**Hand-over after the visit to the park operator**

They want an animatronic talking tree for park paths and travelling exhibitions: a bare, grey old tree with a face. A visitor walks up, it wakes and talks, its mouth moves with the voice, its eyes turn and blink, and two low limbs sway. They expect to take 20 a year. Mid-priced: cost counts, but so does the face.

**Size and transport**
- Imposing, but inside a space 4.5 m high and 4.5 m wide while moving.
- 350 kg at most. It may arrive in parts, each passing a double door 1.8 m wide and 2.4 m high.
- It stands on a concrete slab and may be bolted down.

**Show**
- Lower lip travels at least 150 mm, eyes turn at least 20 degrees each way, limb tips sway at least 300 mm.
- Starts when someone is about 3 m away, and is understood at that distance.

**Supply**
- The park provides 24 V DC from a 500 W unit in its own mains box. Rated draw 240 W. No mains in the figure.

**Public and weather**
- Outdoors all year, rain included, and gusts of 30 m/s.
- People will climb on it. Allow 250 N leaning on the lower lip, 150 N pushing an eye, 700 N hanging on a low limb half a metre out from the trunk, 150 N pulling on a side bough, and 800 N standing on a root.
- The mouth may squeeze a hand with 150 N at most, and no finger may reach machinery through the face.
- Staff must be able to stop all movement at the tree.

**Upkeep**
- The park has one fitter with hand tools. He must reach everything that wears from behind, without damaging the visible surface.

Processes and suppliers are open.

---

## What the visitors do to it

The crowd sets the strength, not the show.

- A 30 m/s gust presses with 0.5 × 1.25 × 30² = 560 Pa. On roughly 4 m² of tree that is 2.2 kN at nearly 2 m height, more than 250 kg on a narrow base can resist. It needs anchors.
- A person on a limb makes 700 N × 0.73 m = 510 N·m about the limb's pivot. No small gearmotor should feel that.
- A hand in the mouth must meet a soft drive, yet the lip must carry 250 N.

So jaw and limbs need drives that yield, with solid stops behind them.

## Skeleton, skin and motion

| Choice | Taken | Alternative and why it loses |
|---|---|---|
| Structure | Welded steel cage under a foam skin | A self-supporting glass-fibre shell: 7 m² × 4 mm × 1,700 kg/m³ = 48 kg, but it still needs steel for bearings and anchors, and is hard at the mouth |
| Motion | Gearmotor, crank and lever | Air cylinders need a compressor; the site gives only 24 V |
| Limb drive | Balance spring and 240 mm lever | A motor on the pivot must hold about 109 N·m |
| Crown | Six limbs that plug in | A fixed crown is 3.9 m wide and passes no door |

A crank's throw fixes the travel, so the motor runs one way and needs only a home switch.

## A cage that lets the eyes out backwards

Four posts of 40 × 40 × 2 tube stand at x ±305 and y ±140 mm. The 570 mm between them lets the whole eye unit, 560 mm long at its rung, leave through a 580 × 1,280 mm hatch. Rod hoops and stringers carry the foam shells. Four plates take M16 anchors, reached from above through wells that foam bungs close.

Root ribs are 20 × 1.5 mm S355 tube. A foot midway on the longest slope gives 800 × 452 / 4 = 90 N·m, or 240 MPa.

## Limbs that sway and can be hung on

A 25 mm crank on a 240 mm lever gives 2 × asin(25/240) = 12 degrees. The shorter main tip, 1.82 m from its pivot, moves 380 mm.

The limb spine is 33.7 × 3.2 mm S355 pipe. The hanging person loads it with 700 × 0.65 = 450 N·m at the socket, 210 MPa, or 261 MPa with up to 109 N·m of the limb's own weight. The lever then rests on a 20 mm stop pin, one degree past the stroke, with about 510 / 0.22 = 2.3 kN. The pull link holds a preloaded spring: rigid up to about 300 N, it then stretches through the full 50 mm stroke, so the crank keeps turning.

Side boughs are 21.3 × 2 mm pipe. A 150 N pull at the end of the right fork's pipe makes 100 N·m, 187 MPa.

## A mouth that gives way

The jaw lever is 120 mm, so the same crank swings it 24 degrees and the lip travels 0.42 × 520 = 218 mm. On the closing stroke its link yields at about 110 N and ends near 210 N. That is 25 N·m, about 50 N at the middle of the lip. At the corners, 320 mm from the axis, and with up to 4 N·m from the balance spring, it approaches 90 N.

The jaw slides behind the mouth's rim. A palate runs under a foam roof with about 7 mm between them, and its sound holes are 10 mm.

A 250 N lean on the lip makes 250 × 0.52 = 130 N·m, 83 MPa of torsion in the 20 mm shaft.

## Eyes and lids

Two balls turn on 12 mm spindles joined by a tie bar. A 17 mm crank on 40 mm arms gives 25 degrees each way; the lids use the same pair. Pushing an eye with 150 N, 82 mm above the bush, puts 74 MPa in the spindle.

## What each crank needs

| Axis | Worst running torque at the crank | Held back on the pull stroke | Motor rating |
|---|---|---|---|
| Left limb (right is lighter) | about 60 N·m left after balancing, cuff included: 6 N·m | 12 N·m | 15 N·m, 11 rpm |
| Jaw | about 5 N·m left: 1 N·m | 4 N·m | 5.3 N·m, 56 rpm |
| Eyes | 0.5 N·m estimated: 0.2 N·m | shut off | 1.5 N·m, 30 rpm |
| Lids | 1.5 N·m estimated: 0.6 N·m | shut off | 1.2 N·m, 65 rpm |

With someone hanging on it, the limb's nearer bearing sees about 2.3 + 0.7 = 3 kN, against 7.8 kN static for a UCP205.

## Making twenty a year

| Pieces | Material | Process and what it asks |
|---|---|---|
| Posts, rungs, rails | S235 tube | Sawn and welded; vents in tubes that the welds close |
| Plates, cranks, eye arms | S235 | Laser cut; flat outlines, then tapped or reamed |
| Levers | S355 | Laser cut |
| Hoops, stringers | S235 rod; square tube for the root hoops | Rolled or bent |
| Spines, boughs, twigs | S355 pipe and rod | Bent, each in one plane |
| Trunk, face, limbs | Foam, silicone painted | Moulded in glass-fibre moulds from one master; limb foam is moulded round its steel |
| Shoulder cuffs | Soft polyurethane rubber | Moulded |
| Eyeballs, lids | PA12 | Printed from powder; no tools for 40 a year |
| Spindles, lid shaft; bushes | Stainless 303; phosphor bronze | Turned |

Bought: gearmotors, pillow blocks, rod ends, switches, speaker, presence sensor, enclosure, stop button and glass irises.

## Wires that never bend

All motors and switches sit on the frame, so no cable crosses a moving joint. Leads run along posts and rungs to a sealed box behind the hatch. The stop button at the back drops the relay for all five motors.

## Building and opening it

Weld and paint the cage; fit limb rockers, jaw, drives and electrics; glue on cap, chin, palate and shells; pass in the eye unit. The limbs plug into square sockets with two M10 screws each, reached through the hatch. On site, the tree is anchored and the hatch closed with eight screws.

## Check against the brief

| Target | Verdict |
|---|---|
| 4.5 m high and wide | Met: 4.06 m and 3.9 m, swing included |
| 350 kg | Met on the 250 kg estimate, which leaves 100 kg for the heavier rods and limb pipes; to be weighed |
| Door 1.8 × 2.4 m | Met edge-on: bare trunk about 1.5 m deep, 2.12 m high |
| Lip, eyes, limb tips | Met: 218 mm, 25 degrees, 380 mm |
| Mouth with the voice | Partly: 56/60 = 0.93 cycles a second follows phrases, not syllables; the park must say if that will do. Syllables need about four times the speed and another jaw drive: the jaw's 14 N·m of weight, some 0.4 m out, is 0.6 kg·m² and would take 0.6 × 0.21 × 23.4² = 69 N·m, but the soft link yields at 110 × 0.12 = 13 N·m |
| Start and speech at 3 m | To be tested; sensor range 2 to 4 m, speaker 30 W |
| 240 W rated, 500 W supply | Missed as drawn: every motor at its rating makes 10.4 A × 24 V = 250 W. The controller must rest the lids once the motors together draw more than 8.1 A, and until the other four draw less than 7.5 A, a rule it doesn't have yet. That would leave at most 10.4 - 0.6 = 9.8 A, 235 W, to be measured with so little to spare. Peak 19.1 A, 458 W, fits |
| No mains inside | Met |
| Gust | Leader: 380 N × 1.125 m = 428 N·m, 200 MPa of the pipe's 355, met; anchors to suit the slab |
| Lip, eye, limb, root loads | Met by the sums above for limb and root (261 and 240 of 355 MPa), eye (74 of at least 190) and the lip's middle (83 of 205 in shear). Not shown 200 mm off the lip's middle: 250 N × 0.14 m beyond a jaw arm makes 35 N·m, 356 MPa if one 10 mm S235 hoop takes it alone, so the hoops must be thicker or the arms wider apart; an off-centre push on an eye may slip its arm's set screw, to be tested |
| 150 N on a bough | Met on the boughs' pipes; missed on thin ends and on branches cored with rod; each rod must be resized for 150 N at its end and the thin foam thickened round it, which adds weight and wind: 150 × 0.8 m = 120 N·m takes a 16 mm rod, as thick as such a branch's foam tip |
| Squeeze | Closing: met by calculation, about 90 N at worst. Opening: missed, as the link pushes rigidly and a hand between chin and lower rim meets the motor's full force: stalled, with the crank 30 degrees off dead centre, 10.6 / 0.0125 × 0.12 / 0.52 = 196 N. The jaw's and limbs' links must yield in push too, by a second spring still to be sized. The model that follows has none of the changes named here; links, limb pipes, branch rods, jaw hoops, eye and lid motors, the lids' rule and cuff joints hold up its release |
| Finger access | Small gaps; to be tried with a probe at both ends of travel |
| Rain | To be tested; the underside drains, but the eye and lid motors, close behind the eye slits, have no sealing rating and need IP65 ones or a hood first |
| Stop at the tree | Met |
| Service from behind | Met for box and eyes; drives are within reach, but taking a worm gearmotor, or a limb or jaw bearing, out past the frame is to be tried; missed for the cuffs, which are replaced from outside; a ring nutted from inside must replace their glue on the trunk, spanner room to be worked out |
| Mid price | Not costed; parts and labour must be priced before release |

Of these trade-offs I accept only the third; the others stand only until the changes named here and above are made:
- A 6 mm twig rod yields at 7.5 N·m, so 25 N at 300 mm bends it.
- The same 700 N about 0.8 m out from the bark bends a limb's pipe. Someone could fall, so the pipe and its socket, shaft and stop must be sized for the farthest hold in reach; stronger balance springs follow.
- The 70 branch rods all differ and need tags.
- Taking off a swaying limb means slitting its cuff's glue line and gluing it again.
- The links are soft only in pull. A limb that comes down on someone stalls its motor, and the self-locking gear keeps up the pressure even after the controller shuts it off: with the crank 30 degrees off dead centre, 30 / 0.0125 × 0.24 = 576 N·m, or 576 N a metre from the pivot.

design.py (build123d, millimetres) builds the pieces and their assembly, and ends with product, the parts list, where each made piece names the folder of its shop programs. Its other words: bodies: what moves as one, the first standing still; joins: how the copies of a body hold; joints: a tree, each at 0 in the pose drawn; loops: pins that close a linkage; springs: their two ends; cables: drawn only; order: each copy with the way it comes from, and how far; show: about six seconds of the product at work; stands: false if it is held, hung or bolted down; mounted: what a wall, door or bench holds; bends: pressed aside as the other moves; yearly: how many are made in a year; spec: the ratings, loads, sizes and flows of such a product; drives: what moves each axis. Part 1 of 4:

FILE: design.py
"""Animatronic talking tree: a welded steel cage under a foam skin, with five crank drives for jaw, eyes, lids and two limbs."""
import math
from bisect import bisect
from collections import defaultdict, namedtuple
from contextlib import contextmanager
from functools import cache
from itertools import accumulate, pairwise

from build123d import *


# ---------------------------------------------------------------- sizes of the bought parts
# A pillow block: bore, centre height, length, bolt pitch, width and thickness of the foot, diameter and width of the housing,
# diameter of the inner ring, its reach to the plain side and to the collar, and its set screw; one of the two is drawn
Block = namedtuple("Block", "name bore height length pitch foot_w foot_t housing_d housing_w ring_d short long screw")
UCP204 = Block("Jaw bearing", 20, 33.3, 127, 95, 38, 14, 64, 17, 29, 12.7, 18.3, 6)
UCP205 = Block("Limb bearing", 25, 36.5, 140, 105, 38, 16, 70, 20, 35, 14.3, 19.8, 6)
BLOCK_SET_SCREW = 5  # from the end of the collar
# A female rod end: bore, diameter and width of ball and head, length from the ball's centre, shank, flats, depth of the thread
RodEnd = namedtuple("RodEnd", "bore ball_d ball_w head_d head_w length shank_d flats thread")
SI10 = RodEnd(10, 19, 14, 28, 10.5, 43, 15, 17, 20)
SI6 = RodEnd(6, 12.7, 9, 20, 6.75, 30, 10, 11, 12)
HEX_HEADS, CAP_HEADS = {10: (16, 6.4)}, {3: 5.5, 4: 7, 5: 8.5, 6: 10, 10: 16}  # across flats and height; diameter
THIN_NUTS, LOCK_NUT, WASHER = {6: (10, 3), 8: (13, 4), 10: (16, 5), 22: (27, 5)}, (16, 8.4, 11.4), (10.5, 20, 2)
CLEARANCE, PITCHES = {3: 3.4, 4: 4.5, 5: 5.5, 6: 6.6, 10: 10.5}, {3: 0.5, 4: 0.7, 5: 0.8, 6: 1, 10: 1.5}
LARGE_WASHER, COLLAR, COLLAR_SCREW = (11, 34, 3), (12, 22, 12), 6  # ISO 7094 and DIN 705 A: bore, diameter, thickness
GLANDS = {12: (6.6, 15, 22), 16: (8.6, 19, 25)}  # by thread: bore, across flats, height
SWITCH_D, SWITCH_LENGTH, SWITCH_GAP = 8, 45, 1.5
SENSOR_D, SENSOR_LENGTH = 12, 70
WORM_LEAD, SPUR_LEAD = (0, 51, -100), (0, 0, -72)  # where each gearmotor's cable leaves it
SPEAKER_D, SPEAKER_HOLE, SPEAKER_PCD, SPEAKER_FLANGE, SPEAKER_DEPTH = 180, 146, 164, 4, 70
PANEL_THREAD, PANEL_PART_DEPTH = 22, 40
BOX, BOX_DEPTH, BOX_LID, BOX_WALL, BOX_CORNER = (300, 230), 62, 25, 4, 19  # the box stands upright: its x points up and its y to the right
GASKET, GASKET_SQUEEZE = 2, 0.4
BOX_FLANGE, BOX_SCREWS, BOX_LID_SCREWS = (348, 206), (328, 186), (278, 208)
BOARD, BOARD_T, BOARD_Z = (284, 150), 1.6, 14
BOARD_SCREWS = [(x, y) for x in (-137, -60, 60, 137) for y in (-69, 69)]
TERMINAL_PITCH, TERMINAL_Y, TERMINAL_DEPTH, POLE_PITCH, GLAND_Z = 40, 66, 12, 5.08, 34
SUPPLY_PLUG, SUPPLY_PITCH, SUPPLY_PIN_D = (16, 8.4, 16), 7.2, 4.5  # XT60
FUSE_PEG, FUSE_PEG_D = (-126.5, 42.6), 2.4  # of the main fuse's holder
POWER_ROW = ["left limb motor", "right limb motor", "lid motor", "eye motor", "jaw motor", "stop button", "supply"]  # from the top down
SIGNAL_ROW = ["right limb switch", "left limb switch", "lid switch", "eye switch", "speaker", "sensor", "jaw switch"]
TERMINALS = {name: (TERMINAL_PITCH * (3 - k), side * TERMINAL_Y, 3 if side < 0 and name != "speaker" else 2)
             for side, row in ((1, POWER_ROW), (-1, SIGNAL_ROW)) for k, name in enumerate(row)}  # x, y, poles

# ---------------------------------------------------------------- sizes of the cage
THIN_PLATE, TAPPED_PLATE, PLATE, THICK_PLATE = 3, 4, 6, 8
VENT_D = 5  # in each tube that the welds shut at both ends
FIT = 0.2  # of a bar in the hole that it is welded into
FOOT, ANCHOR_AT, ANCHOR_INSET, ANCHOR_HOLE = 130, (245, 580), 30, 18  # for M16 anchors
BASE, RAIL, TUBE_WALL = 1100, 50, 3
RAIL_Z, BASE_TOP = THICK_PLATE + RAIL / 2, THICK_PLATE + RAIL
POST, POST_X, POST_Y, BRACE_REACH, RUNG_WALL = 40, 305, 140, 215, 2  # the eye unit passes between the posts
CRUSH_D, CRUSH_WALL, CRUSH_HOLE = 17.2, 2.9, 17.5  # 3/8 inch pipe, which keeps a bolt from squashing the tube
DECK_Z, PAD, PAD_DRAIN, DRAIN_D = 1830, 90, 14, 12  # each socket of the crown stands on a pad, right over a rail or beam
DECK_RAIL_Z, EYE_RUNG_Z, MOTOR_RUNG_Z, STOP_RUNG_Z = DECK_Z - THICK_PLATE - POST / 2, 1160, 1470, 785
FRONT_RUNGS, BACK_RUNGS, SIDE_RUNGS = (250, MOTOR_RUNG_Z, DECK_RAIL_Z), (250, 680, 1080, MOTOR_RUNG_Z, DECK_RAIL_Z), (250, 1140)
EYE_RUNG_HALF, EYE_STUD_X, EYE_EAR = 280, 257, (85, 36)
LUG_W, LUG_Y, LUG_Z, LUG_HOLE = 60, 60, 2085, 28  # for the pin of a 2 t shackle
HOOP_D, STRINGER_D, HOOP_BEND = 8, 6, 30
HOOPS = {"Cheek hoop": (84, [(820, -89), (820, 89)]), "Nose hoop": (262, [(1110, 0)]),  # angle spanned; height and middle of each
         "Shoulder hoop": (84, [(1290, -89), (1290, 89), (1600, 89), (1790, -89)]), "Brow hoop": (126, [(1400, 0), (1700, 0)]), "Top hoop": (360, [(1983, 0)])}
SHORT_STAND_OFF, LONG_STAND_OFF, STAND_OFF_LAP = 80, 140, 4
STRINGER_FOOT, STRINGERS = 490, (49, 60, 120, 130)  # their angles, to both sides
SHORT_STRINGER, SHORT_STRINGERS = 630, [(85, STRINGER_FOOT), (12, 1355)]  # angle to both sides, height of the foot
ROOT_TUBE, ROOT_TUBE_WALL = 20, 1.5  # square for the root hoops and their stays, round for the ribs
ROOT_HOOP_Z, ROOT_HOOP_SPAN, SHORT_STAY, LONG_STAY = 500, 124, 160, 220
# A rib rises from a shoe on the floor to its toe, slopes in to its shoulder and rises to the root hoop; it bears a foot of 800 N.
RIB_TOE_Z, RIB_SHOULDER_Z, RIB_BEND, RIB_BED, SHOE_D = 65, 430, 60, 3, 40
RIBS = {"Short root rib": (730, (-150, -30, 30, 150)), "Middle root rib": (780, (75, 90, 105)),  # radius of the toe; angles
        "Root rib": (840, (-135, -105, -90, -75, -60, -45, 45, 60, 120, 135)), "Long root rib": (930, (-120,))}
LOOP_W, LOOP_BEND, LOOP_Y = 66, 16, (-400, -555)  # the rod loop in the nose
SPEAKER_Z, BAFFLE_H, BAFFLE_END, BOX_Z, BOX_PLATE_W, BOX_PLATE_WINDOW = 1005, 180, 50, 880, 240, (270, 150)
PANEL, PANEL_Z, PANEL_HOLES = (220, 235), 190, 90
PILLAR_D, PILLAR_THREAD = 14, 18
HATCH_FRAME_Y, HATCH_FRAME_W, HATCH_SCREW_X = 285, 30, 270
HATCH_SCREWS = [(x, z) for z in BACK_RUNGS[1:] for x in (-HATCH_SCREW_X, HATCH_SCREW_X)]

# ---------------------------------------------------------------- sizes of the drives
# A crank drive: its shaft, the crank's front from the motor's face, throw, thickness, radius of hub and flag, radius of the home switch,
# set screw, the motor's pilot and its screws' size and square, rod end, spacer, length of the push rod between centres
Drive = namedtuple("Drive", "name shaft_d reach throw crank_t hub_r flag_r switch_r set_screw pilot screw square end spacer rod")
WORM = Drive("Large", 12, 26, 25, 12, 17, 45, 38, 5, 28, 5, 32, SI10, 4, 300)
SPUR = Drive("Small", 6, 20, 17, 8, 10, 33, 28, 4, 12, 3, 22, SI6, 3, 140)
THREAD_LEFT, TAPPED = 2, 2.5  # under a push rod's tip; depth of a gearmotor's holes, in diameters
KEY, KEY_TOP, KEYWAY_TOP, SHAFT_FLAT = 4, 7.5, 7.8, 2.5
LIMB_SHAFT_D, LIMB_SEAT, LIMB_LEVER, LIMB_SPRING_ARM, LIMB_HUB_R = 30, 35, 240, 175, 30
LEVER_RISE = {-1: 50, 1: 5}  # of the left and the right lever at mid stroke, which keeps both drives above the eye unit's way out
JAW_SHAFT_D, JAW_SHAFT_LENGTH, JAW_LEVER, JAW_SPRING_ARM, JAW_HUB_R = UCP204.bore, 630, 120, 180, 20
STOP_D, STOP_LENGTH, LEVER_TIP_R, LIMB_STOP, JAW_STOP = 20, 70, 16, 7, 13  # a lever meets its stop pin so far from mid stroke, a degree past its end
JAW_ARM_X, JAW_ARM_W, JAW_HOOP_D, JAW_HOOPS, JAW_HOOP_HALF = 55, 26, 10, (-22, -55), 240
JAW_OPEN = 11.3  # how far the mouth stands open from the middle of its stroke
MOTOR_PLATE, SPRING_DROP = (-100, 28), 78  # the jaw plate's lower and upper edge, and each plate's spring post, from the motor's axis
LIMB_PLATE, LIMB_PLATE_CORNER = (140, 160), (-85, -60)  # along the lever and down the rod, from the motor's axis
POST_D, POST_GROOVE, SPRING_PLANE = 16, (10, 6, 8), 46  # spring posts: the groove's diameter, width and distance from the tip; the springs' distance from the motor's face
SPRING_SEAT = POST_D / 2  # from the middle of a post to the first coil
Spring = namedtuple("Spring", "wire outer coils")
# At mid stroke they lift 90, 66 and 13 N m of the 109, 79 and 14 N m that the limbs and the jaw weigh.
LEFT_SPRING, RIGHT_SPRING, JAW_SPRING = Spring(5, 34, 48), Spring(4.5, 34, 49), Spring(2.5, 22, 92)
# Jaw and limbs are pulled up through a spring link, which is rigid at work and stretches by the whole stroke when they are held or hung on.
LIMB_LINK_SPRING, JAW_LINK_SPRING, LIMB_LINK_FREE, JAW_LINK_FREE = Spring(4.2, 34, 19), Spring(3.2, 34, 19), 206, 213
BARREL, BARREL_WALL, LINK_END, PLUNGER, LINK_STUD, LINK_SCREW = 40, 2, 12, 200, 35, 5
EYE_TURN, LID_OPEN = -23.5, 23.5  # how far eyes and lids stand from the middle of their strokes
CARRIER_HALF, CARRIER_EAR = 150, 22
CARRIER_WINDOWS = [(-155, -265, 70), (10, -210, 60), (10, -305, 70), (130, -265, 90)]  # x, y, diameter
BUSH_BORE, BUSH_D, BUSH_LENGTH, BUSH_FLANGE = 12, 16, 20, (20, 2)
PLAY, END_PLAY = 0.04, 0.1
PRESS, JOURNAL_D = 0.05, BUSH_BORE - 0.08  # a bush closes by 0.04 when it is pressed in
EYE_WALL, EYE_FLAT, EYE_SOCKET, IRIS_D, IRIS_SEAT = 3, 63, (14, 20), 56, 56
EYE_ARM, ARM_HUB_R, TIE_W, TIE_T, TIE_LUG = 40, 13, 16, 5, (70, 50)
SHOULDER_SCREW = (8, 6, 11)  # ISO 7379: diameter and length of the shoulder, length of the thread
LID_GAP, LID_WALL, LID_SPAN, LID_HUB_D, LID_HUB_LENGTH, LID_HUB_FLAT = 2, 3, (21, 121), 26, 20, 10
LID_POST_W, LID_POST_TENON, LID_HUB_GAP, LID_MOTOR_X = 36, 20, 3, 61  # the gap between bush and hub takes up the welding; two collars set the end play

# ---------------------------------------------------------------- sizes of the skin
# The face looks toward -y. Angles round the trunk count from the face toward +x.
CAP_Z, TOP_Z = 1985, 2050  # underside and top of the crown cap
STRINGER_TOP = CAP_Z + 3  # past the top hoop
TRUNK = [(0, 620), (400, 558), (690, 522), (860, 495), (1060, 474), (1270, 466), (1480, 468), (1760, 452), (1910, 450), (CAP_Z, 442), (2025, 425), (TOP_Z, 395)]  # height, radius
FLARE = [(0, 1), (50, 0.97), (150, 0.7), (250, 0.42), (350, 0.22), (450, 0.09), (550, 0.03), (700, 0), (TOP_Z, 0)]  # height, share of the root spread
FOOTPRINT = [(-180, 680), (-162, 715), (-137, 950), (-126, 950), (-114, 1090), (-97, 900), (-80, 950), (-63, 900), (-42, 985), (-22, 722), (0, 665),
             (22, 722), (44, 945), (66, 960), (80, 900), (97, 850), (113, 915), (135, 955), (162, 715), (180, 680)]  # angle, radius on the floor
SWELLS = [(-57, 330, 14, 430, 45), (-112, 230, 17, 340, 85), (52, 280, 14, 430, 45), (56, 2080, 32, 340, 90)]  # buttresses and the heel of the front limb: angle, height, half width, half height, rise
ROOM = [(380, 505), (1250, 412), (TOP_Z, 412)]  # height, radius of the room inside
ROOM_Y, ROOM_FACET = 614, 15  # under the roots it runs from rib to rib, and straight before and behind the base
# Furrows in the bark: each row of them runs between two heights, at these angles, so deep
FURROWS = [(90, 620, (-84, -72, -64, -29, -17, 17, 29, 36, 67, 75, 84), 15), (70, 320, (-11, -4, 4, 11), 10), (690, 1330, (-83, -74, -65, -56, 56, 65, 74, 83), 11), (1350, 1700, (-60, 60), 8),
           (110, 470, (-78, -59, 59, 63, 80), 6), (760, 1290, (-78.5, -69.5, -60.5, 60.5, 69.5, 78.5), 5), (1300, 1780, (-65, 65), 5),
           (90, 600, (97, 108, 120, 131, 141, 150, 210, 219, 229, 240, 252, 263), 15), (300, 580, (167, 180, 193), 10), (660, 1300, (98, 109, 120, 131, 153, 207, 229, 240, 251, 262), 11),
           (690, 1470, (164, 175, 186, 197), 11), (1340, 1900, (121, 131, 151, 209, 229, 239), 9), (1520, 1900, (160, 170, 180, 190, 200), 8)]
# The fine grain of the face, to both sides: each patch fans out from its first line to its last, as (angle, height), in so many lines
GRAIN_DEPTH, GRAIN_STAGGER = 5, 0.35  # the lines end unevenly, by this share of their length
GRAIN = [([(1.5, 1635), (2.5, 1800), (1.5, 1960)], [(57, 1600), (56, 1790), (62, 1975)], 20),  # forehead
         ([(19, 1110), (30, 970), (40, 830)], [(47, 1220), (51, 1040), (52, 870)], 7),  # cheek
         ([(41, 820), (41, 740), (41, 660)], [(51, 870), (51, 800), (51, 730)], 3),  # jowl
         ([(1.5, 985), (2, 925), (2.5, 865)], [(12, 990), (17, 925), (23, 860)], 5)]  # upper lip

# The right half of the face; the left is its mirror image.
MOUNDS = [(0, 850, 300, 280, 0, 88), (270, 1000, 200, 150, -35, 60), (360, 840, 110, 250, 8, 30), (0, 1290, 150, 260, 0, 46), (245, 1268, 130, 110, 0, 20),
          (135, 1275, 95, 95, 0, -24), (170, 1560, 230, 100, -8, 14), (0, 420, 260, 170, 0, 16)]  # muzzle, cheek, jowl, bridge, eye, tear duct, forehead, rim of the chin: x, z, half sizes, slope, rise
CREASES = [([(25, 1612), (120, 1622), (215, 1615), (300, 1580), (358, 1505)], 15),  # upper wrinkle
           ([(12, 1512), (75, 1545), (165, 1556), (270, 1525), (340, 1460), (368, 1375)], 17),  # lower wrinkle
           ([(132, 1290), (178, 1322), (235, 1320), (280, 1294)], 7),  # over the eye
           ([(115, 1225), (165, 1188), (235, 1182), (310, 1215)], 9),  # under the eye
           ([(282, 1282), (315, 1270), (352, 1245)], 7),  # crow's foot
           ([(118, 1060), (155, 988), (225, 915), (288, 815), (310, 680), (304, 540)], 18)]  # from the nose round the mouth: line, depth
BRIDGE_FOLDS = [(1392, 75, 11), (1308, 112, 15), (1240, 122, 15)]  # across the bridge of the nose: height, half length, depth
FOLDS = [([(-70, 430), (-66, 600), (-58, 715)], 16), ([(-56, 715), (-46, 600), (-39, 470)], 16),  # round the left buttress: line as (angle, height), depth
         ([(-52, 210), (-53, 110), (-56, 15)], 16), ([(-44, 110), (-39, 75), (-35, 15)], 14),  # the toes of the left root
         ([(-28, 1962), (-5, 1966), (20, 1960)], 8)]  # under the leader
EYE_X, EYE_Y, EYE_Z, EYE_D = 205, -350, 1270, 130
EYE_SOCKET_R = 74
EYE_SLIT = (124, 36, 32)  # width, height above and below the middle
BROW = [(62, 1458, 14), (85, 1456, 40), (125, 1452, 56), (180, 1440, 62), (240, 1412, 56), (290, 1378, 42), (318, 1352, 26), (328, 1338, 10)]  # x, z, radius
MOUTH = [(0, 850), (110, 848), (200, 836), (245, 805), (250, 760), (208, 620), (172, 540), (146, 465), (105, 412), (0, 394)]  # right half of the opening: x, z
SILL, SILL_Y = [(135, 365), (245, 620)], -340  # inside the mouth's lower rim, it keeps fingers out from under the chin: x, z of its right side
NOSE_Z, NOSE_SEAT_Y = 1095, -440
NOSE_HOLE, NOSE_BORE = 80, 130
# A stub: diameter at its seat and at its end, length, length of the plain shank, diameter and depth of the hollow
Stub = namedtuple("Stub", "seat_d end_d length shank hollow_d hollow")
NOSE = Stub(216, 160, 205, 95, 116, 10)
KNOT = Stub(170, 104, 150, 75, 74, 95)
ROOT_STUB = Stub(200, 156, 160, 30, 124, 110)
STUB_SWELL = [(-130, 200), (-40, 135), (25, 109)]  # the swell that a root stub grows from: height over its seat, radius
KNOT_END, KNOT_WAY = (-335, -405, 1920), (-0.66, -0.66, 0.36)
ROOT_STUB_ENDS = [((-600, -680, 345), (-0.5, -0.66, 0.56)), ((600, -450, 445), (0.58, -0.2, 0.79))]  # middle of the end, way it points
HATCH_W, HATCH_Z, HATCH_CORNER, HATCH_RIM, WELL_D = 580, (640, 1920), 30, 40, 14
HATCH_BEVEL, HATCH_SQUEEZE = 8, 1  # its screws wedge the hatch's bevelled edge tight into the back shell
ANCHOR_WELL_D, BUNG_HEIGHT, BUNG_TIP, BUNG_SLOPE = 60, 105, 160, 67  # a bung shuts the well over each anchor, flush with the bark
BUNGS = {-1: (247, 8), 1: (266, 176)}  # front and back: height of the top's middle, and the angle that it faces
PANEL_WINDOW, PANEL_COLLAR = (190, 100), 20

# The jaw slides behind the rim of the mouth; its angles count up from level about its axis.
JAW_Y, JAW_Z = POST / 2 - POST_Y + UCP204.height, 690
JAW_HALF, JAW_SPAN = 265, (-65, 26)
JAW_R, JAW_EDGE_R, JAW_TOP_R, JAW_GAP = 480, 296, 440, 6
JAW_INSIDE = [(-JAW_HALF, 250), (-170, 355), (-75, 425), (75, 425), (170, 355), (JAW_HALF, 250)]  # x, radius
JAW_MOUNDS = [(-25, 0, 160, 13, 70), (-11, 11, 170, 8, 42)]  # chin and lower lip: angle, how far its ends turn up, half width, half angle, rise
LIP_CREASE, CHIN_GRAIN = [(-140, -14), (-75, -17), (0, -18), (75, -17), (140, -14)], (28, 8, (-22, -35))  # under the lip: x, angle; the grain's pitch, lines and angles
BOWL_AT, BOWL_R, BOWL_STRETCH, LINING, LINING_PROUD = (0, -560, 875), 252, 5, 10, 1  # the red inside of the mouth
THROAT_HALF, THROAT_END, THROAT_TOP = 235, 54, 1050  # the roof that the palate's edge runs under: half width, angle of its end, height of its top
SOUND_HOLE, SOUND_PITCH, SOUND_HOLES, SOUND_Y = 10, 24, (9, 5), 160

# ---------------------------------------------------------------- sizes of the crown
# Each limb lies in an upright plane. A row is a bough: the row that it forks from, its centre line as (along, up, radius),
# and the diameter and name of its rod, unless that is a plain twig rod. Every rod runs to the tip, and stays under 200 MPa in a gust of 30 m/s.
LEFT_LIMB = [
    (None, [(-430, 205, 103), (-685, 400, 82), (-885, 590, 84), (-1035, 845, 53), (-1190, 1030, 44), (-1295, 1705, 21)]),
    (0, [(-818, 527, 55), (-1015, 490, 37), (-1295, 555, 30), (-1490, 625, 16)], 10, "Left low rod"),
    (0, [(-1008, 798, 37), (-840, 1135, 29), (-710, 1390, 20), (-540, 1565, 10)], 10, "Left high rod"),
    (0, [(-544, 292, 59), (-470, 565, 39), (-425, 800, 26), (-400, 1015, 19), (-420, 1130, 9)], 12, "Left inner rod"),
    (0, [(-1219, 1217, 21), (-1335, 1425, 15), (-1365, 1500, 9)]),
    (0, [(-1201, 1100, 18), (-1405, 1105, 12), (-1545, 1090, 8)]),
    (1, [(-1286, 553, 22), (-1365, 685, 19), (-1365, 845, 10)]),
    (1, [(-1055, 499, 16), (-1205, 725, 11), (-1245, 810, 8)]),
    (2, [(-855, 1105, 16), (-915, 1370, 11), (-1085, 1625, 8)]),
    (3, [(-475, 546, 22), (-495, 845, 16), (-695, 1215, 8)], 8),
    (3, [(-462, 609, 19), (-315, 710, 14), (-150, 750, 8)]),
    (3, [(-491, 489, 15), (-650, 605, 11), (-740, 600, 8)]),
    (6, [(-1358, 673, 13), (-1295, 770, 10), (-1260, 810, 8)]),
]
LEFT_FORK = [
    (None, [(0, 0, 45), (-230, 195, 37), (-455, 355, 28), (-610, 490, 18), (-690, 575, 8)]),
    (0, [(-262, 218, 19), (-620, 225, 11), (-735, 215, 8)]),
    (0, [(-198, 168, 20), (-285, 465, 13), (-315, 675, 8)]),
    (0, [(-511, 404, 14), (-540, 665, 10), (-545, 835, 8)]),
]
RIGHT_LIMB = [
    (None, [(460, 160, 101), (670, 235, 83), (950, 355, 57), (1185, 485, 46), (1355, 600, 39), (1495, 970, 20)]),
    (0, [(472, 164, 41), (645, 400, 31), (745, 450, 19), (940, 430, 9)], 10, "Right rod"),
    (0, [(1269, 542, 20), (1455, 635, 14), (1530, 675, 9)]),
    (0, [(1406, 735, 14), (1580, 760, 10), (1665, 770, 8)]),
    (0, [(515, 180, 20), (905, 110, 14), (1155, 70, 11), (1370, 40, 8)], 10),
    (4, [(580, 168, 19), (645, -25, 15), (705, -165, 9)]),
    (0, [(735, 263, 18), (925, 165, 12), (1005, 140, 8)], 8, "Right side rod"),
]
RIGHT_FORK = [
    (None, [(0, 0, 40), (390, 10, 35), (715, 0, 18), (900, -55, 8)]),
    (0, [(365, 9, 24), (480, -205, 24), (505, -265, 15)], 8),
    (0, [(290, 7, 16), (400, -210, 13), (420, -350, 8)]),
    (0, [(535, 6, 14), (730, -150, 12), (795, -310, 10), (805, -440, 8)], 8),
]
LEADER = [
    (None, [(15, 450, 118), (20, 710, 107), (-20, 1105, 87), (-35, 1440, 66), (-115, 2005, 24)]),
    (0, [(19, 635, 45), (170, 940, 33), (275, 1170, 28), (345, 1310, 20), (215, 1725, 10)], 12, "Leader rod"),
    (0, [(12, 786, 24), (-375, 715, 17), (-615, 645, 9)], 8),
    (0, [(19, 675, 19), (-265, 690, 13), (-365, 690, 8)], 8, "Leader side rod"),
    (0, [(-5, 955, 23), (-295, 1125, 17), (-480, 1230, 13), (-560, 1370, 8)], 8),
    (0, [(0, 165, 41), (-205, 195, 30), (-315, 240, 12)]),
    (0, [(-46, 1514, 20), (20, 1680, 14), (40, 1750, 9)]),
    (0, [(-74, 1714, 18), (-185, 1885, 13), (-380, 1900, 8)]),
    (1, [(335, 1342, 16), (390, 1500, 12), (395, 1635, 8)]),
    (1, [(249, 1113, 18), (185, 1400, 14), (70, 1605, 8)]),
    (1, [(206, 1019, 16), (130, 1060, 13), (100, 1155, 8)]),
]
LEADER_LOW_BOUGH = [
    (None, [(0, 0, 65), (-310, 15, 57), (-555, 20, 47), (-765, 60, 24), (-1000, 160, 9)]),
    (0, [(-535, 20, 30), (-710, 205, 16), (-835, 320, 8)]),
    (0, [(-365, 16, 17), (-400, 240, 13), (-415, 350, 8)]),
    (0, [(-670, 42, 15), (-850, -25, 10), (-930, -65, 8)]),
]
LEADER_HIGH_BOUGH = [
    (None, [(0, 0, 55), (-330, 0, 47), (-600, 20, 27)]),
    (0, [(-369, 3, 17), (-715, -145, 11), (-865, -200, 8)], 8, "High bough rod"),
    (0, [(-200, 0, 21), (-250, 225, 16), (-270, 385, 9)]),
    (0, [(-515, 14, 13), (-560, 180, 10), (-575, 260, 8)]),
]
LEADER_SPUR = [
    (None, [(0, 0, 50), (-345, 125, 46), (-545, 235, 35)]),
    (0, [(-405, 158, 19), (-730, -190, 13), (-875, -325, 8)], 8, "Spur rod"),
]
REAR_LEFT_LIMB = [
    (None, [(-60, 440, 73), (-100, 670, 63), (-160, 925, 47), (-165, 1555, 14)]),
    (0, [(-76, 530, 33), (-380, 715, 22), (-675, 910, 10)], 8, "Rear left rod"),
    (0, [(-146, 864, 29), (-525, 1075, 19), (-740, 1285, 9)], 8),
    (0, [(-160, 955, 20), (-395, 1100, 16), (-655, 1455, 9)], 8),
    (0, [(-24, 277, 42), (145, 420, 34), (230, 570, 13)]),
    (0, [(-161, 1110, 18), (-65, 1260, 13), (-40, 1325, 9)]),
    (1, [(-225, 620, 15), (-240, 730, 12), (-240, 795, 9)]),
    (1, [(-288, 659, 15), (-335, 740, 11), (-360, 780, 9)]),
]
FRONT_RIGHT_LIMB = [
    (None, [(350, 370, 73), (520, 565, 66), (750, 685, 51), (975, 835, 37), (1070, 1210, 12)]),
    (0, [(508, 552, 41), (565, 810, 32), (635, 1005, 25), (715, 1170, 13)], 10, "Upright rod"),
    (0, [(583, 598, 41), (795, 580, 35), (1015, 455, 26), (1150, 345, 20), (1285, 265, 14), (1455, 245, 8)], 12, "Drooping rod"),
    (0, [(345, 365, 42), (150, 645, 35), (85, 755, 20), (70, 925, 9)], 10, "Inner rod"),
    (0, [(880, 772, 20), (1170, 895, 10), (1265, 925, 8)]),
    (0, [(1000, 935, 15), (870, 1100, 13), (745, 1285, 10)]),
    (1, [(558, 779, 19), (485, 1045, 13), (455, 1165, 8)]),
    (1, [(647, 1029, 16), (800, 1045, 11), (870, 1050, 8)]),
    (1, [(604, 919, 16), (645, 955, 13), (695, 950, 9)]),
    (2, [(945, 495, 17), (1135, 470, 13), (1385, 585, 8)]),
    (2, [(1076, 406, 19), (1135, 240, 17), (1135, 5, 9)]),
    (2, [(885, 529, 20), (1020, 335, 15), (1075, 260, 9)]),
    (3, [(126, 686, 16), (305, 790, 11), (460, 845, 8)]),
    (3, [(179, 604, 17), (-20, 695, 13), (-125, 810, 8)]),
    (12, [(208, 734, 11), (315, 885, 10), (390, 940, 8)]),
    (12, [(173, 713, 10), (185, 815, 10), (185, 880, 8)]),
]
FRONT_BOUGH = [
    (None, [(0, 0, 45), (325, -90, 39), (590, -165, 27), (825, -245, 17), (1040, -400, 8)]),
    (0, [(420, -117, 18), (605, -365, 13), (750, -535, 8)]),
    (0, [(614, -173, 16), (745, -310, 13), (825, -455, 8)]),
    (0, [(538, -150, 14), (970, -120, 10), (1235, -130, 8)], 8),
]
REAR_RIGHT_LIMB = [
    (None, [(110, 465, 80), (170, 720, 67), (-55, 910, 17)]),
    (0, [(110, 465, 27), (500, 585, 21), (945, 690, 18), (1365, 1060, 11)], 12, "Rear right rod"),
    (0, [(132, 561, 22), (535, 860, 17), (855, 1280, 10)], 10),
    (0, [(0, 150, 48), (505, 160, 48), (650, 170, 37)], 10),
    (0, [(75, 800, 19), (-35, 775, 14), (-100, 730, 9)]),
]
LIMB_X, LEFT_Z, RIGHT_Z = POST_X - POST / 2 - UCP205.height, 1570, 1700  # the axes of the side limbs
# The sections of each shoulder, as for a limb's root: the first three are a boss on the trunk, and the last three a cuff that flexes between boss and limb.
SHOULDER_X = 296
SHOULDERS = {"Left limb": [(-95, 0, 235, 170), (-135, 0, 214, 155), (-175, 8, 186, 138), (-225, 42, 162, 124), (-290, 86, 142, 113)],
             "Right limb": [(95, 0, 235, 170), (135, 0, 214, 155), (175, 16, 192, 138), (225, 50, 168, 124), (290, 92, 137, 112)]}
CUFF_WALL, CUFF_FLANGE, SHOULDER_SLOT, SHOULDER_SLOT_UP = 2.5, 20, (140, 70), 95  # the spine swings in the slot, under the cuff
SOCKET, SOCKET_WALL, SOCKET_DEPTH, SOCKET_BOLTS = 50, 4, 200, (60, 150)
SPIGOT, SPIGOT_WALL, SPIGOT_LENGTH, SPIGOT_PLAY = 40, 3, 300, 1
HEAD_HOLE = 17.5  # lets a screw's head through the socket's near wall, so that it draws the spigot against the far one
SOCKET_LIFT, SOCKET_RISE = 42, 15  # of a rocker's socket: height over the shaft, angle at mid stroke
SPINE_D, SPINE_WALL, LIGHT_WALL, SPINE_BEND, SPINE_CAP = 33.7, 3.2, 2, 105, 3  # S355 pipe, which yields at 760 N m, or at 530 with the light wall
BOUGH_TUBE_D, BOUGH_BEND = 21.3, 65  # S355 pipe, which yields at 190 N m
SLEEVE_D, SLEEVE_WALL, SLEEVE_LENGTH, SLEEVE_SPARE = 26.9, 2.6, 70, 5  # the tube that takes a bough's tube
TWIG_ROD_D, BOUGH_TIP_D, TIP_ROD_D, TIP_RODS = 6, 8, 10, (100, 200, 400, 500)
ROD_LAP, ROD_BEND, ROD_SHORT = 4, 2.5, 5  # in rod diameters: the lap that is welded along its bough, the radius of its bends, the soft tip beyond it
STEM_SIDES = 22  # ridges and furrows round a thick limb
PLUG_D, PLUG_LENGTH = 44, 90  # the cone by which a bough sits in its limb
LEFT_SWING, RIGHT_SWING = -1, -5.5  # how far each side limb stands above the middle of its stroke


def rocker_mouth(side, swing):
    """The mouth of a rocker's socket as (along, up, angle) in its limb."""
    angle = math.radians(SOCKET_RISE + swing)
    along, up = SOCKET_DEPTH / 2 * math.cos(angle) - SOCKET_LIFT * math.sin(angle), SOCKET_DEPTH / 2 * math.sin(angle) + SOCKET_LIFT * math.cos(angle)
    return side * (LIMB_X + along - SHOULDER_X), up, 90 - side * (90 - SOCKET_RISE - swing)


# at: the origin, or (along, up) on the limb named by "on"; turn: of the plane about z; mouth: of its socket;
# root: the first sections, as (along, up, half size in the plane, half size across it);
# wall: of its tube; tube_end: the corner of the centre line, counted from the tip, past which that ends, and how far
Limb = namedtuple("Limb", "boughs at turn mouth root wall on tube_end", defaults=(None, (), LIGHT_WALL, None, (1, 130)))
LIMBS = {
    "Left limb": Limb(LEFT_LIMB, (-SHOULDER_X, 0, LEFT_Z), 0, rocker_mouth(-1, LEFT_SWING), SHOULDERS["Left limb"][-1:], SPINE_WALL),
    "Right limb": Limb(RIGHT_LIMB, (SHOULDER_X, 0, RIGHT_Z), 0, rocker_mouth(1, RIGHT_SWING), SHOULDERS["Right limb"][-1:], SPINE_WALL, tube_end=(1, 170)),
    "Leader": Limb(LEADER, (30, -120, TOP_Z), 0, (0, -20, 90), [(0, 0, 136, 130), (0, 80, 134, 126)], SPINE_WALL),
    "Rear left limb": Limb(REAR_LEFT_LIMB, (-270, POST_Y, TOP_Z), -20, (0, -20, 90), [(0, 0, 110, 100), (0, 80, 100, 92)]),
    "Rear right limb": Limb(REAR_RIGHT_LIMB, (235, POST_Y, TOP_Z), 35, (0, -20, 90), [(0, 0, 110, 105), (0, 80, 100, 96)]),
    "Front right limb": Limb(FRONT_RIGHT_LIMB, (305, -200, TOP_Z), -40, (-25, -32, 52), [(10, 0, 138, 118), (62, 75, 130, 106)]),
    "Left fork": Limb(LEFT_FORK, (-865, 571), 42, on="Left limb", tube_end=(2, 110)),
    "Right fork": Limb(RIGHT_FORK, (652, 229), -42, on="Right limb", tube_end=(2, 280)),
    "Leader low bough": Limb(LEADER_LOW_BOUGH, (10, 813), 42, on="Leader", tube_end=(2, 160)),
    "Leader high bough": Limb(LEADER_HIGH_BOUGH, (-29, 1304), 48, on="Leader", tube_end=(1, 230)),
    "Leader spur": Limb(LEADER_SPUR, (16, 506), 74, on="Leader", tube_end=(1, 180)),
    "Front bough": Limb(FRONT_BOUGH, (201, 225), -66, on="Front right limb", tube_end=(2, 90)),
}


# ---------------------------------------------------------------- helpers
X, Y, Z = Vector(1, 0, 0), Vector(0, 1, 0), Vector(0, 0, 1)
UP = (Align.CENTER, Align.CENTER, Align.MIN)
DOWN = (Align.CENTER, Align.CENTER, Align.MAX)
SIDES = (-1, 1)
CORNERS = [(sx, sy) for sx in SIDES for sy in SIDES]


def sin(degrees):
    return math.sin(math.radians(degrees))


def cos(degrees):
    return math.cos(math.radians(degrees))


def at(origin, way=Z, x=None):
    """The place whose z runs along way."""
    return Location(Plane(Vector(origin), x_dir=x, z_dir=way))


def straight(table, t):
    """The value at t on straight lines through the table."""
    k = min(max(bisect([row[0] for row in table], t), 1), len(table) - 1)
    (a, u), (b, v) = table[k - 1], table[k]
    return u + (v - u) * (t - a) / (b - a)


def smooth(table, t):
    """The value at t on a curve that passes through the table and never overshoots it."""
    k = min(max(bisect([row[0] for row in table], t), 1), len(table) - 1)
    rate = lambda i: (table[i][1] - table[i - 1][1]) / (table[i][0] - table[i - 1][0])
    slope = lambda p, q: 2 * p * q / (p + q) if p * q > 0 else 0
    (a, u), (b, v) = table[k - 1], table[k]
    f = min(max((t - a) / (b - a), 0), 1)
    start, end = slope(rate(max(k - 1, 1)), rate(k)), slope(rate(k), rate(min(k + 1, len(table) - 1)))
    return u + (v - u) * f * f * (3 - 2 * f) + (b - a) * f * (1 - f) * (start * (1 - f) - end * f)


def hump(u, v=0):
    """1 in the middle, running out smoothly at the unit circle."""
    return max(0, 1 - u * u - v * v) ** 2


def spaced(a, b, steps):
    return [a + (b - a) * k / steps for k in range(steps + 1)]


def round_trunk(angle, radius, z):
    return Vector(radius * sin(angle), -radius * cos(angle), z)


def course(points, radius):
    """A wire through the points, its corners bent to the radius."""
    with BuildLine() as line:
        FilletPolyline(*points, radius=radius) if len(points) > 2 else Line(*points)
    return Wire(line.edges())


def bent_bar(points, radius, d, wall=0):
    """Rod or tube bent along the points."""
    path = course(points, radius)
    with BuildPart() as bar:
        with BuildSketch(Plane(Vector(points[0]), z_dir=Vector(points[1]) - Vector(points[0]))):
            Circle(d / 2)
            if wall:
                Circle(d / 2 - wall, mode=Mode.SUBTRACT)
        sweep(path=path)
    return bar.part


def through(rings):
    """A solid whose grain runs through the corners of the rings, from one flat end to the other."""
    steps = list(accumulate([0, *(max((b - a).length for a, b in zip(p, q)) for p, q in pairwise(rings))]))
    grain = [Edge.make_spline(list(line), parameters=steps) for line in zip(*rings)]
    skin = [Face.make_surface_from_curves(a, b) for a, b in pairwise([*grain, grain[0]])]
    return Solid(Shell([*skin, *(Face(Wire.make_polygon(rings[k])) for k in (0, -1))])).fix()


def whittled(rings):
    """A solid of flat knife cuts between the corners of the rings."""
    cuts = [corners for p, q in pairwise(rings) for k in range(len(p)) for corners in ((p[k - 1], p[k], q[k]), (p[k - 1], q[k], q[k - 1]))]
    return Solid(Shell([Face(Wire.make_polygon(corners)) for corners in (*cuts, rings[0], rings[-1])])).fix()


def sculpted(point, stations, angles, hub):
    """A sector of a body about an axis, under a smooth skin through point(station, angle); hub(station) is the point on the axis."""
    def handles(spots):
        return [*(pair for a, b in pairwise(spots) for pair in ((a, 0), (a, (b - a) / 3), (b, (a - b) / 3))), (spots[-1], 0)]

    @cache
    def slopes(u, v, step=0.01):
        here, along, around = point(u, v), point(u + step, v), point(u, v + step)
        return here, (along - here) / step, (around - here) / step, (point(u + step, v + step) - along - around + here) / step ** 2

    def control(u, du, v, dv):
        here, along, around, twist = slopes(u, v)
        return here + along * du + around * dv + twist * (du * dv)

    def flat(rim, *back):
        corners = [rim[-1], *back, rim[0]]
        return Face(Wire([*(Edge.make_bezier(*rim[k:k + 4]) for k in range(0, len(rim) - 1, 3)), *(Edge.make_line(a, b) for a, b in pairwise(corners))]))
    net = [[control(*u, *v) for v in handles(angles)] for u in handles(stations)]
    skin = [Face.make_bezier_surface([row[j:j + 4] for row in net[i:i + 4]]) for i in range(0, len(net) - 1, 3) for j in range(0, len(net[0]) - 1, 3)]
    first, last = hub(stations[0]), hub(stations[-1])
    return Solid(Shell([*skin, flat(net[0], first), flat(net[-1], last), *(flat([row[j] for row in net], last, first) for j in (0, -1))])).fix()


def bark_ring(centre, across, deep, sides):
    """The corners of a section of bark, ridges and furrows in turn; across and deep are its half axes."""
    angles = [(k + 0.5) * 360 / sides for k in range(sides)]
    return [centre + across * cos(a) + deep * (sin(a) * (1 - 0.07 * (k % 2) * (sides > 10))) for k, a in enumerate(angles)]


# The moulds are glass-fibre shells laid up by hand on one carved master; the foam rises in them without a press.
# Each piece is sealed with three coats of silicone paint, and the glue lines are brushed over with it once they are shut.
# The stretch cloth that is bedded in the first coat, against tearing, is not drawn
def girth(angle, z):
    """The trunk's radius under its face."""
    angle = (angle + 180) % 360 - 180
    swell = sum(rise * hump((angle - a) / wide, (z - height) / high) for a, height, wide, high, rise in SWELLS)
    return smooth(TRUNK, z) + smooth(FLARE, z) * (smooth(FOOTPRINT, angle) - TRUNK[0][1]) + swell


def relief(x, z):
    """How far the face stands forward of the trunk."""
    x = abs(x)
    return sum(rise * hump(((x - mx) * cos(slope) + (z - mz) * sin(slope)) / wide, ((z - mz) * cos(slope) - (x - mx) * sin(slope)) / high) for mx, mz, wide, high, slope, rise in MOUNDS)


def skin_point(angle, z):
    point = round_trunk(angle, girth(angle, z), z)
    return point - Y * relief(point.X, z) * cos(angle) ** 0.25 if cos(angle) > 0.01 else point


def face_angle(x, z):
    """The angle at which the face is x from its middle."""
    angle = 0
    for _ in range(4):
        angle = math.degrees(math.asin(x / girth(angle, z)))
    return angle


def half_trunk(side, heights, steps):
    """The solid front (-1) or back (1) half of the trunk between the first height and the last."""
    return sculpted(lambda z, angle: skin_point(angle, z), heights, spaced(90 * side, 90 * side + 180, steps), lambda z: Z * z)


def gouge(spots, depth, skin=skin_point, degree=(8, 1)):
    """The vee that a knife takes out of the skin along the spots, which on the trunk are (angle, height); it runs out at both ends.
    The degree gives the length of one step in each of the two."""
    on_skin = lambda spot: skin(spot.X / degree[0], spot.Y / degree[1])
    line, rings = Edge.make_spline([Vector(u * degree[0], v * degree[1]) for u, v in spots]), []
    for share in spaced(0, 1, len(spots) + 3):
        spot = line @ share
        point = on_skin(spot)
        out = (on_skin(spot + X * 4) - point).cross(on_skin(spot + Y * 4) - point).normalized()
        across = out.cross(on_skin(spot + line % share) - point).normalized()
        keel = point - out * ((depth + 3) * (1 - (2 * share - 1) ** 2) - 3)
        rings.append([keel, *(keel + (out + across * 1.1 * side) * (depth + 9) for side in SIDES)])
    return whittled(rings)


def grain():
    cuts = []
    for first, last, lines in GRAIN:
        for k, share in enumerate(spaced(0, 1, lines - 1)):
            line = Edge.make_spline([Vector(a) + (Vector(b) - Vector(a)) * share for a, b in zip(first, last)])
            short = GRAIN_STAGGER * abs(math.sin(k))
            spots = [line @ run for run in spaced(short * (k % 2), 1 - short * (1 - k % 2), 2)]
            cuts += [gouge([(half * spot.X, spot.Y) for spot in spots], GRAIN_DEPTH) for half in SIDES]
    return cuts


def furrows(side):
    """The furrows of one half: each wanders, and starts and ends a little off its row."""
    cuts = []
    for low, high, angles, depth in FURROWS:
        for angle in (angle for angle in angles if cos(angle) * side < 0):
            span = spaced(low + (high - low) * 0.14 * abs(math.sin(angle)), high - (high - low) * 0.14 * abs(math.cos(3 * angle)), 3)
            cuts.append(gouge([(angle + 1.3 * math.sin(z / 140 + angle), z) for z in span], depth))
    return cuts


def shoulder_rings(name, inset=0):
    across = Z * math.copysign(1, -LIMBS[name].at[0])
    return [bark_ring(in_plane(along, up), across * (size - inset), Y * (deep - inset), STEM_SIDES) for along, up, size, deep in SHOULDERS[name]]


@cache
def trunk_outside(side):
    """The solid front (-1) or back (1) half of the trunk in its bark, with its half of each shoulder's boss."""
    heights = [0, 50, 150, 270, 420, 570, *([700, 850, 940, 1030, 1120, 1195, 1272, 1360, 1460, 1560, 1670, 1820] if side < 0 else [860, 1270, 1600]), CAP_Z]
    cuts = furrows(side)
    if side < 0:
        cuts += [gouge([(face_angle(half * x, z), z) for x, z in line], depth) for line, depth in CREASES for half in SIDES]
        cuts += [gouge([(face_angle(x, z), z - 5 * (x / half) ** 2) for x in spaced(-half, half, 2)], depth) for z, half, depth in BRIDGE_FOLDS]
        cuts += [*(gouge(*fold) for fold in FOLDS), *grain()]
    with BuildPart() as half:
        add(half_trunk(side, heights, 20 if side < 0 else 15))
        add(cuts, mode=Mode.SUBTRACT)
        add([(limb_place(name) * whittled(shoulder_rings(name)[:3])).split(Plane((0, 0, 0), z_dir=Y * side), Keep.TOP) for name in SHOULDERS])
    return half.part


ROOT_HOOP_R = straight(ROOM, ROOT_HOOP_Z + ROOT_TUBE / 2 - 2 * ROOT_TUBE_WALL) - (STRINGER_D + ROOT_TUBE + PLAY) / 2
RIB_TOES = {angle: toe for toe, angles in RIBS.values() for angle in angles}


def rib_line(toe, angle=0):
    return [round_trunk(angle, r, z) for r, z in ((toe, THIN_PLATE), (toe, RIB_TOE_Z), (ROOT_HOOP_R, RIB_SHOULDER_Z), (ROOT_HOOP_R, ROOT_HOOP_Z - ROOT_TUBE / 2))]


@cache
def trunk_room():
    """The room inside; under the roots its corners run along the ribs."""
    out = ROOT_TUBE / 2 - RIB_BED
    feet, toes, shoulders, _ = zip(*([corner + round_trunk(angle, out, out / 2) for corner in rib_line(RIB_TOES.get(angle) or ROOM_Y / abs(cos(angle)) - out, angle)]
                                     for angle in range(-180, 180, ROOM_FACET)))
    with BuildPart() as room:
        with BuildSketch(Plane.XZ):
            Polygon((0, ROOM[0][0]), *[(r, z) for z, r in ROOM], (0, TOP_Z), align=None)
        revolve(axis=Axis.Z)
        add(whittled([[foot - Z * ROOT_TUBE for foot in feet], toes, shoulders]))
    return room.part


def stringer_line(angle, *heights):
    return [round_trunk(angle, straight(ROOM, z), z) for z in heights]


def stringer_beds(half):
    """The grooves in which the front (-1) or back (1) shell lies on the stringers."""
    lines = [stringer_line(side * angle, STRINGER_FOOT - 3, ROOM[1][0], STRINGER_TOP) for angle in STRINGERS for side in SIDES]
    lines += [stringer_line(side * angle, foot - 3, foot + SHORT_STRINGER + 3) for angle, foot in SHORT_STRINGERS for side in SIDES]
    return [bent_bar(line, HOOP_BEND, STRINGER_D + 0.1) for line in lines if line[0].Y * half > 0]


def rib_beds(half):
    """The grooves in which the front (-1) or back (1) shell lies on the root ribs, each with a pocket for the shoe."""
    beds = []
    for angle, toe in RIB_TOES.items():
        if cos(angle) * half < 0.01:
            with BuildPart() as bed:
                add(bent_bar(rib_line(toe, angle), RIB_BEND, ROOT_TUBE + 0.1))
                with Locations(round_trunk(angle, toe, 0)):
                    Cylinder(SHOE_D / 2 + 2, 2 * THIN_PLATE + 4)
            beds.append(bed.part)
    return beds


def shoulder_slots():
    with BuildPart() as slots:
        for name, sections in SHOULDERS.items():
            with BuildSketch(Plane.YZ.offset(LIMBS[name].at[0])):
                with Locations((0, LIMBS[name].at[2] + SHOULDER_SLOT_UP)):
                    RectangleRounded(*SHOULDER_SLOT[::-1], 25)
            extrude(amount=sections[-1][0])
    return slots.part


def anchor_wells(half):
    """The drill and the spanner reach the front (-1) or back (1) anchors through them, from above."""
    with BuildPart() as wells:
        with Locations(*[(side * ANCHOR_AT[0], half * ANCHOR_AT[1]) for side in SIDES]):
            Cylinder(ANCHOR_WELL_D / 2, 2 * TOP_Z, align=UP)
    return wells.part


def brow(side):
    rings = []
    for (x, z, r), before, after in zip(BROW, [BROW[0], *BROW], [*BROW[1:], BROW[-1]]):
        on_skin = lambda row: Vector(side * row[0], -math.sqrt(smooth(TRUNK, row[1]) ** 2 - row[0] ** 2) - 8, row[1])
        along = (on_skin(after) - on_skin(before)).normalized()
        across = along.cross(on_skin((x, z)) - Z * z).normalized()
        rings.append(bark_ring(on_skin((x, z)), across * r, along.cross(across) * r * 0.95, 14))
    return through(rings)


def jaw_radius(x):
    return JAW_R - (JAW_R - JAW_EDGE_R) * (x / JAW_HALF) ** 2


def jaw_room(gap):
    """The profile (x, radius) that stands that far off the jaw, measured square to its skin."""
    slope = lambda x: 2 * (JAW_R - JAW_EDGE_R) * x / JAW_HALF ** 2
    return [(x, jaw_radius(x) + gap * math.hypot(1, slope(x))) for x in spaced(-JAW_HALF - gap, JAW_HALF + gap, 13)]


def about_jaw(x, angle, radius):
    return Vector(x, JAW_Y - radius * cos(angle), JAW_Z + radius * sin(angle))


def jaw_barrel(profile, first, last):
    """The profile (x, radius) swung about the jaw's axis from the first angle up to the last."""
    with BuildPart() as barrel:
        corners = [(profile[0][0], 0), *profile, (profile[-1][0], 0)]
        revolve(Face(Wire.make_polygon([about_jaw(x, first, r) for x, r in corners])), Axis((0, JAW_Y, JAW_Z), -X), last - first)
    return barrel.part


def eye_room(side):
    """The socket of one eye, open to the back, and the pocket for its spindle."""
    with BuildPart() as room:
        with BuildSketch(Plane((side * EYE_X, EYE_Y, EYE_Z))):
            with BuildLine():
                dome = CenterArc((0, 0), EYE_SOCKET_R, -90, 90)
                Polyline(dome @ 1, (EYE_SOCKET_R, 150), (0, 150), dome @ 0)
            make_face()
        revolve(axis=Axis((side * EYE_X, 0, EYE_Z), Y))
        with BuildSketch(Plane.XY.offset(EYE_Z - 135)):
            with Locations((side * EYE_X, EYE_Y + 50)):
                SlotCenterToCenter(100, 64, rotation=90)
        extrude(amount=100)
    return room.part


def stub_seat(stub, end, way):
    return at(Vector(end) - Vector(way).normalized() * stub.length, way)


NOSE_SEAT = at((0, NOSE_SEAT_Y, NOSE_Z), -Y, X)
KNOT_SEAT = stub_seat(KNOT, KNOT_END, KNOT_WAY)
ROOT_STUB_SEATS = [stub_seat(ROOT_STUB, end, way) for end, way in ROOT_STUB_ENDS]


def seat_of(stub, seat):
    return seat * Solid.make_cylinder(stub.seat_d / 2, stub.length)


@cache
def face_outside():
    """The solid front half with its brows, the openings of eyes and mouth, and the seats of nose, knot and root stubs."""
    wide, above, below = EYE_SLIT
    with BuildSketch(Plane.XZ.offset(300)) as openings:
        for side in SIDES:
            with BuildLine():
                inner, outer = (side * (EYE_X - wide / 2), EYE_Z - 3), (side * (EYE_X + wide / 2), EYE_Z - 8)
                ThreePointArc(inner, (side * EYE_X, EYE_Z + above), outer)
                ThreePointArc(outer, (side * EYE_X, EYE_Z - below), inner)
            make_face()
        with BuildLine():
            Spline(*MOUTH, *[(-x, z) for x, z in MOUTH[-2:0:-1]], periodic=True)
        make_face()
        with Locations((0, NOSE_Z)):
            Circle(NOSE_HOLE / 2)
    with BuildPart() as face:
        add([*map(brow, SIDES), trunk_outside(-1)])
        add([seat * whittled([bark_ring(Z * z, X * r, Y * r, STEM_SIDES) for z, r in STUB_SWELL]) for seat in ROOT_STUB_SEATS])
        extrude(openings.sketch, amount=500, dir=-Y, mode=Mode.SUBTRACT)
        add([seat_of(NOSE, NOSE_SEAT), seat_of(KNOT, KNOT_SEAT), *(seat_of(ROOT_STUB, seat) for seat in ROOT_STUB_SEATS)], mode=Mode.SUBTRACT)
        with Locations(*ROOT_STUB_SEATS):  # behind their drains
            Cylinder(DRAIN_D, 300, mode=Mode.SUBTRACT)
    return face.part


def throat():
    """The foam that stays behind the upper lip. The jaw's swing hollows it into a roof, which keeps the mouth shut off from the cranks over the whole stroke."""
    with BuildPart() as roof:
        add(jaw_barrel([(side * THROAT_HALF, ROOM_Y) for side in SIDES], 0, THROAT_END))
        split(bisect_by=Plane.XY.offset(THROAT_TOP), keep=Keep.BOTTOM)
    return roof.part


@cache
def face_inside():
    """The rooms behind the face, for the cage, the jaw's swing, the eyes and the limbs' spines."""
    swing = jaw_room(JAW_GAP)
    corners = [(x, min(r, JAW_TOP_R)) for x, r in jaw_room(JAW_GAP + LINING_PROUD)]
    with BuildPart() as rooms:
        add(trunk_room())
        with BuildSketch(Plane.XZ.offset(-SILL_Y)):
            Polygon(*SILL, *[(-x, z) for x, z in SILL[::-1]], align=None)
        extrude(amount=ROOM_Y, mode=Mode.SUBTRACT)
        add(throat(), mode=Mode.SUBTRACT)
        add(jaw_barrel(swing, JAW_SPAN[0] - 4, JAW_SPAN[1]))
        add(jaw_barrel(corners, JAW_SPAN[1] - 5, THROAT_END + 5))
        add([*map(eye_room, SIDES), shoulder_slots()])
        add([*stringer_beds(-1), *rib_beds(-1)])
    return rooms.part


def make_face_shell():
    with BuildPart() as shell:
        add(face_outside())
        add([face_inside(), anchor_wells(-1)], mode=Mode.SUBTRACT)
    return shell.part

HATCH_SEAT = Plane((0, HATCH_FRAME_Y + THIN_PLATE, sum(HATCH_Z) / 2), x_dir=X, z_dir=Y)
HATCH_H = HATCH_Z[1] - HATCH_Z[0]


def hatch_wedge(squeeze=0):
    with BuildPart() as wedge:
        with BuildSketch(HATCH_SEAT.offset(HATCH_FRAME_Y)):
            RectangleRounded(HATCH_W, HATCH_H, HATCH_CORNER)
            offset(amount=HATCH_FRAME_Y * sin(HATCH_BEVEL) / cos(HATCH_BEVEL) - squeeze)
        extrude(amount=-HATCH_FRAME_Y, taper=HATCH_BEVEL)
    return wedge.part


@cache
def back_outside():
    """The solid back half with the openings for hatch and service panel."""
    with BuildPart() as back:
        add(trunk_outside(1))
        add(hatch_wedge(HATCH_SQUEEZE), mode=Mode.SUBTRACT)
        with BuildSketch(Plane.XZ.offset(-400)):
            with Locations((0, PANEL_Z)):
                RectangleRounded(*PANEL_WINDOW, 20)
        extrude(amount=-400, mode=Mode.SUBTRACT)
    return back.part


@cache
def back_inside():
    """The rooms in the back half, less a collar that shuts the gap round the service panel."""
    with BuildPart() as rooms:
        add([trunk_room(), shoulder_slots()])
        add([*stringer_beds(1), *rib_beds(1)])
        with BuildSketch(Plane.XZ.offset(RAIL - BASE / 2 - 2)):
            with Locations((0, PANEL_Z)):
                RectangleRounded(*(size + 2 * PANEL_COLLAR for size in PANEL_WINDOW), 30)
        extrude(amount=-300, mode=Mode.SUBTRACT)
    return rooms.part


def make_back_shell():
    with BuildPart() as shell:
        add(back_outside())
        add([back_inside(), anchor_wells(1)], mode=Mode.SUBTRACT)
    return shell.part


def hatch_outside():
    with BuildPart() as block:
        add(trunk_outside(1))
        add(hatch_wedge(), mode=Mode.INTERSECT)
        with Locations(*[at((x, HATCH_FRAME_Y, z), Y) for x, z in HATCH_SCREWS]):
            Cylinder(WELL_D / 2, 400, align=UP, mode=Mode.SUBTRACT)
    return block.part


def hatch_inside():
    """The room behind the hatch, inside the rim that is glued all round to its frame."""
    with BuildPart() as room:
        with BuildSketch(HATCH_SEAT):
            RectangleRounded(HATCH_W - 2 * HATCH_RIM, HATCH_H - 2 * HATCH_RIM, HATCH_CORNER)
        extrude(amount=HATCH_FRAME_Y, taper=2)
        add(trunk_room(), mode=Mode.INTERSECT)
    return room.part


def make_hatch():
    with BuildPart() as hatch:
        add(hatch_outside())
        add(hatch_inside(), mode=Mode.SUBTRACT)
    return hatch.part


def make_anchor_bung():
    """Its top falls toward -y."""
    with BuildPart() as bung:
        Cylinder(ANCHOR_WELL_D / 2 + FIT, BUNG_TIP, align=UP)
        split(bisect_by=Plane(Z * BUNG_HEIGHT, z_dir=(0, -sin(BUNG_SLOPE), cos(BUNG_SLOPE))), keep=Keep.BOTTOM)
    return bung.part


def cuff_outside(name):
    return whittled(shoulder_rings(name)[2:])


def cuff_inside(name):
    """The room in a cuff, less the flange at each end by which it is glued."""
    first, last = SHOULDERS[name][2][0], SHOULDERS[name][-1][0]
    with BuildPart() as room:
        add(whittled(shoulder_rings(name, CUFF_WALL)[2:]))
        with Locations(((first + last) / 2, 0)):
            Box(abs(last - first) - 2 * CUFF_WALL, TOP_Z, TOP_Z, mode=Mode.INTERSECT)
        add(whittled(shoulder_rings(name, CUFF_FLANGE)[2:]))
    return room.part


def cuff(name):
    """The bark runs on over it, unbroken, from trunk to limb. It is polyurethane rubber of 10 Shore A, which stretches by a third at most and then takes 22 N m from the limb.
    For shipping, its glue line on the trunk is slit, and glued again on site."""
    with BuildPart() as skin:
        add(cuff_outside(name))
        add(cuff_inside(name), mode=Mode.SUBTRACT)
    return skin.part


def make_left_cuff():
    return cuff("Left limb")


def make_right_cuff():
    return cuff("Right limb")


def make_crown_cap():
    with BuildPart() as cap:
        add([half_trunk(side, [CAP_Z, TOP_Z], 10) for side in SIDES])
        for name in CROWN_LIMBS:  # holes for the sockets
            limb = LIMBS[name]
            lean = (TOP_Z - CAP_Z) / math.tan(math.radians(limb.mouth[2]))
            with BuildSketch(Plane(limb_place(name))):
                with Locations((-lean / 2, 0)):
                    RectangleRounded(SOCKET / sin(limb.mouth[2]) + lean + 8, SOCKET + 8, 8)
            extrude(amount=CAP_Z - TOP_Z, mode=Mode.SUBTRACT)
        with Locations((LIMBS["Leader"].at[0], LUG_Y, CAP_Z)):  # the lifting lug stands through it
            Box(THICK_PLATE, LUG_W, TOP_Z - CAP_Z, align=UP, mode=Mode.SUBTRACT)
        top = HOOPS["Top hoop"][1][0][0]
        with BuildSketch(Plane.XZ) as bed:  # for the top hoop
            with Locations((hoop_radius(top), top)):
                RegularPolygon((HOOP_D + PLAY) / 2, 8, major_radius=False, rotation=22.5)
        revolve(bed.sketch, Axis.Z, mode=Mode.SUBTRACT)
        add([*stringer_beds(-1), *stringer_beds(1)], mode=Mode.SUBTRACT)
    return cap.part


def stub_body(stub):
    """A sawn-off branch: a plain shank for its seat, then bark that tapers to a rounded rim round the hollow."""
    seat_r, end_r = stub.seat_d / 2, stub.end_d / 2
    rows = [(stub.shank, seat_r - 1), ((stub.shank + stub.length) / 2 - 6, end_r + (seat_r - end_r) * 0.4), (stub.length - 12, end_r), (stub.length, end_r - 7)]
    bark = Solid.make_loft([Wire.make_polygon(bark_ring(Z * z, X * r, Y * r, 34)) for z, r in rows], ruled=True)
    with BuildPart() as body:
        Cylinder(seat_r, stub.shank, align=UP)
        add(bark)
        with Locations((0, 0, stub.length)):
            Cone(stub.hollow_d / 2 - min(stub.hollow / 2, 12), stub.hollow_d / 2, stub.hollow, align=DOWN, mode=Mode.SUBTRACT)
    return body.part


def nose_outside():
    floor = NOSE.length - NOSE.hollow
    with BuildPart() as nose:
        add(stub_body(NOSE))
        with BuildSketch(Plane.XY.offset(floor)):  # the heartwood, with its check
            Ellipse(38, 45)
            Polygon((-4, -34), (3, -34), (4, 0), (24, 14), (20, 20), (-2, 8), (-16, 18), (-20, 12), (-5, 0), align=None, mode=Mode.SUBTRACT)
        extrude(amount=NOSE.hollow - 2)
        Cylinder(SENSOR_D / 2, NOSE.length, align=UP, mode=Mode.SUBTRACT)  # the infrared sensor looks out of the pith
    return nose.part


def make_nose():
    with BuildPart() as nose:
        add(nose_outside())
        Cylinder(NOSE_HOLE / 2, NOSE_BORE, align=UP, mode=Mode.SUBTRACT)  # for its rod loop
    return nose.part


def make_knot():
    with BuildPart() as knot:
        add(stub_body(KNOT))
    return knot.part


def make_root_stub():
    with BuildPart() as stub:
        add(stub_body(ROOT_STUB))
        Cylinder(DRAIN_D / 2 - 1, ROOT_STUB.length, align=UP, mode=Mode.SUBTRACT)  # drains the hollow
    return stub.part


# ---------------------------------------------------------------- the jaw's skin
def chin_outside():
    """The solid sector of the jaw, with its chin and lower lip."""
    def point(x, angle):
        rise = sum(rise * hump(x / wide, (angle - middle - smile * (x / wide) ** 2) / high) for middle, smile, wide, high, rise in JAW_MOUNDS)
        return about_jaw(x, angle, jaw_radius(x) + rise)
    pitch, lines, angles = CHIN_GRAIN
    with BuildPart() as chin:
        add(sculpted(point, [-JAW_HALF, *spaced(-170, 170, 4), JAW_HALF], [JAW_SPAN[0], -38, -31, -25, -19, -15, -10, -2, 6, JAW_SPAN[1]], lambda x: Vector(x, JAW_Y, JAW_Z)))
        add(gouge(LIP_CREASE, 10, point, (1, 9)), mode=Mode.SUBTRACT)
        add([gouge([(pitch * (k - (lines - 1) / 2), angle) for angle in spaced(*angles, 2)], GRAIN_DEPTH, point, (1, 9)) for k in range(lines)], mode=Mode.SUBTRACT)
    return chin.part
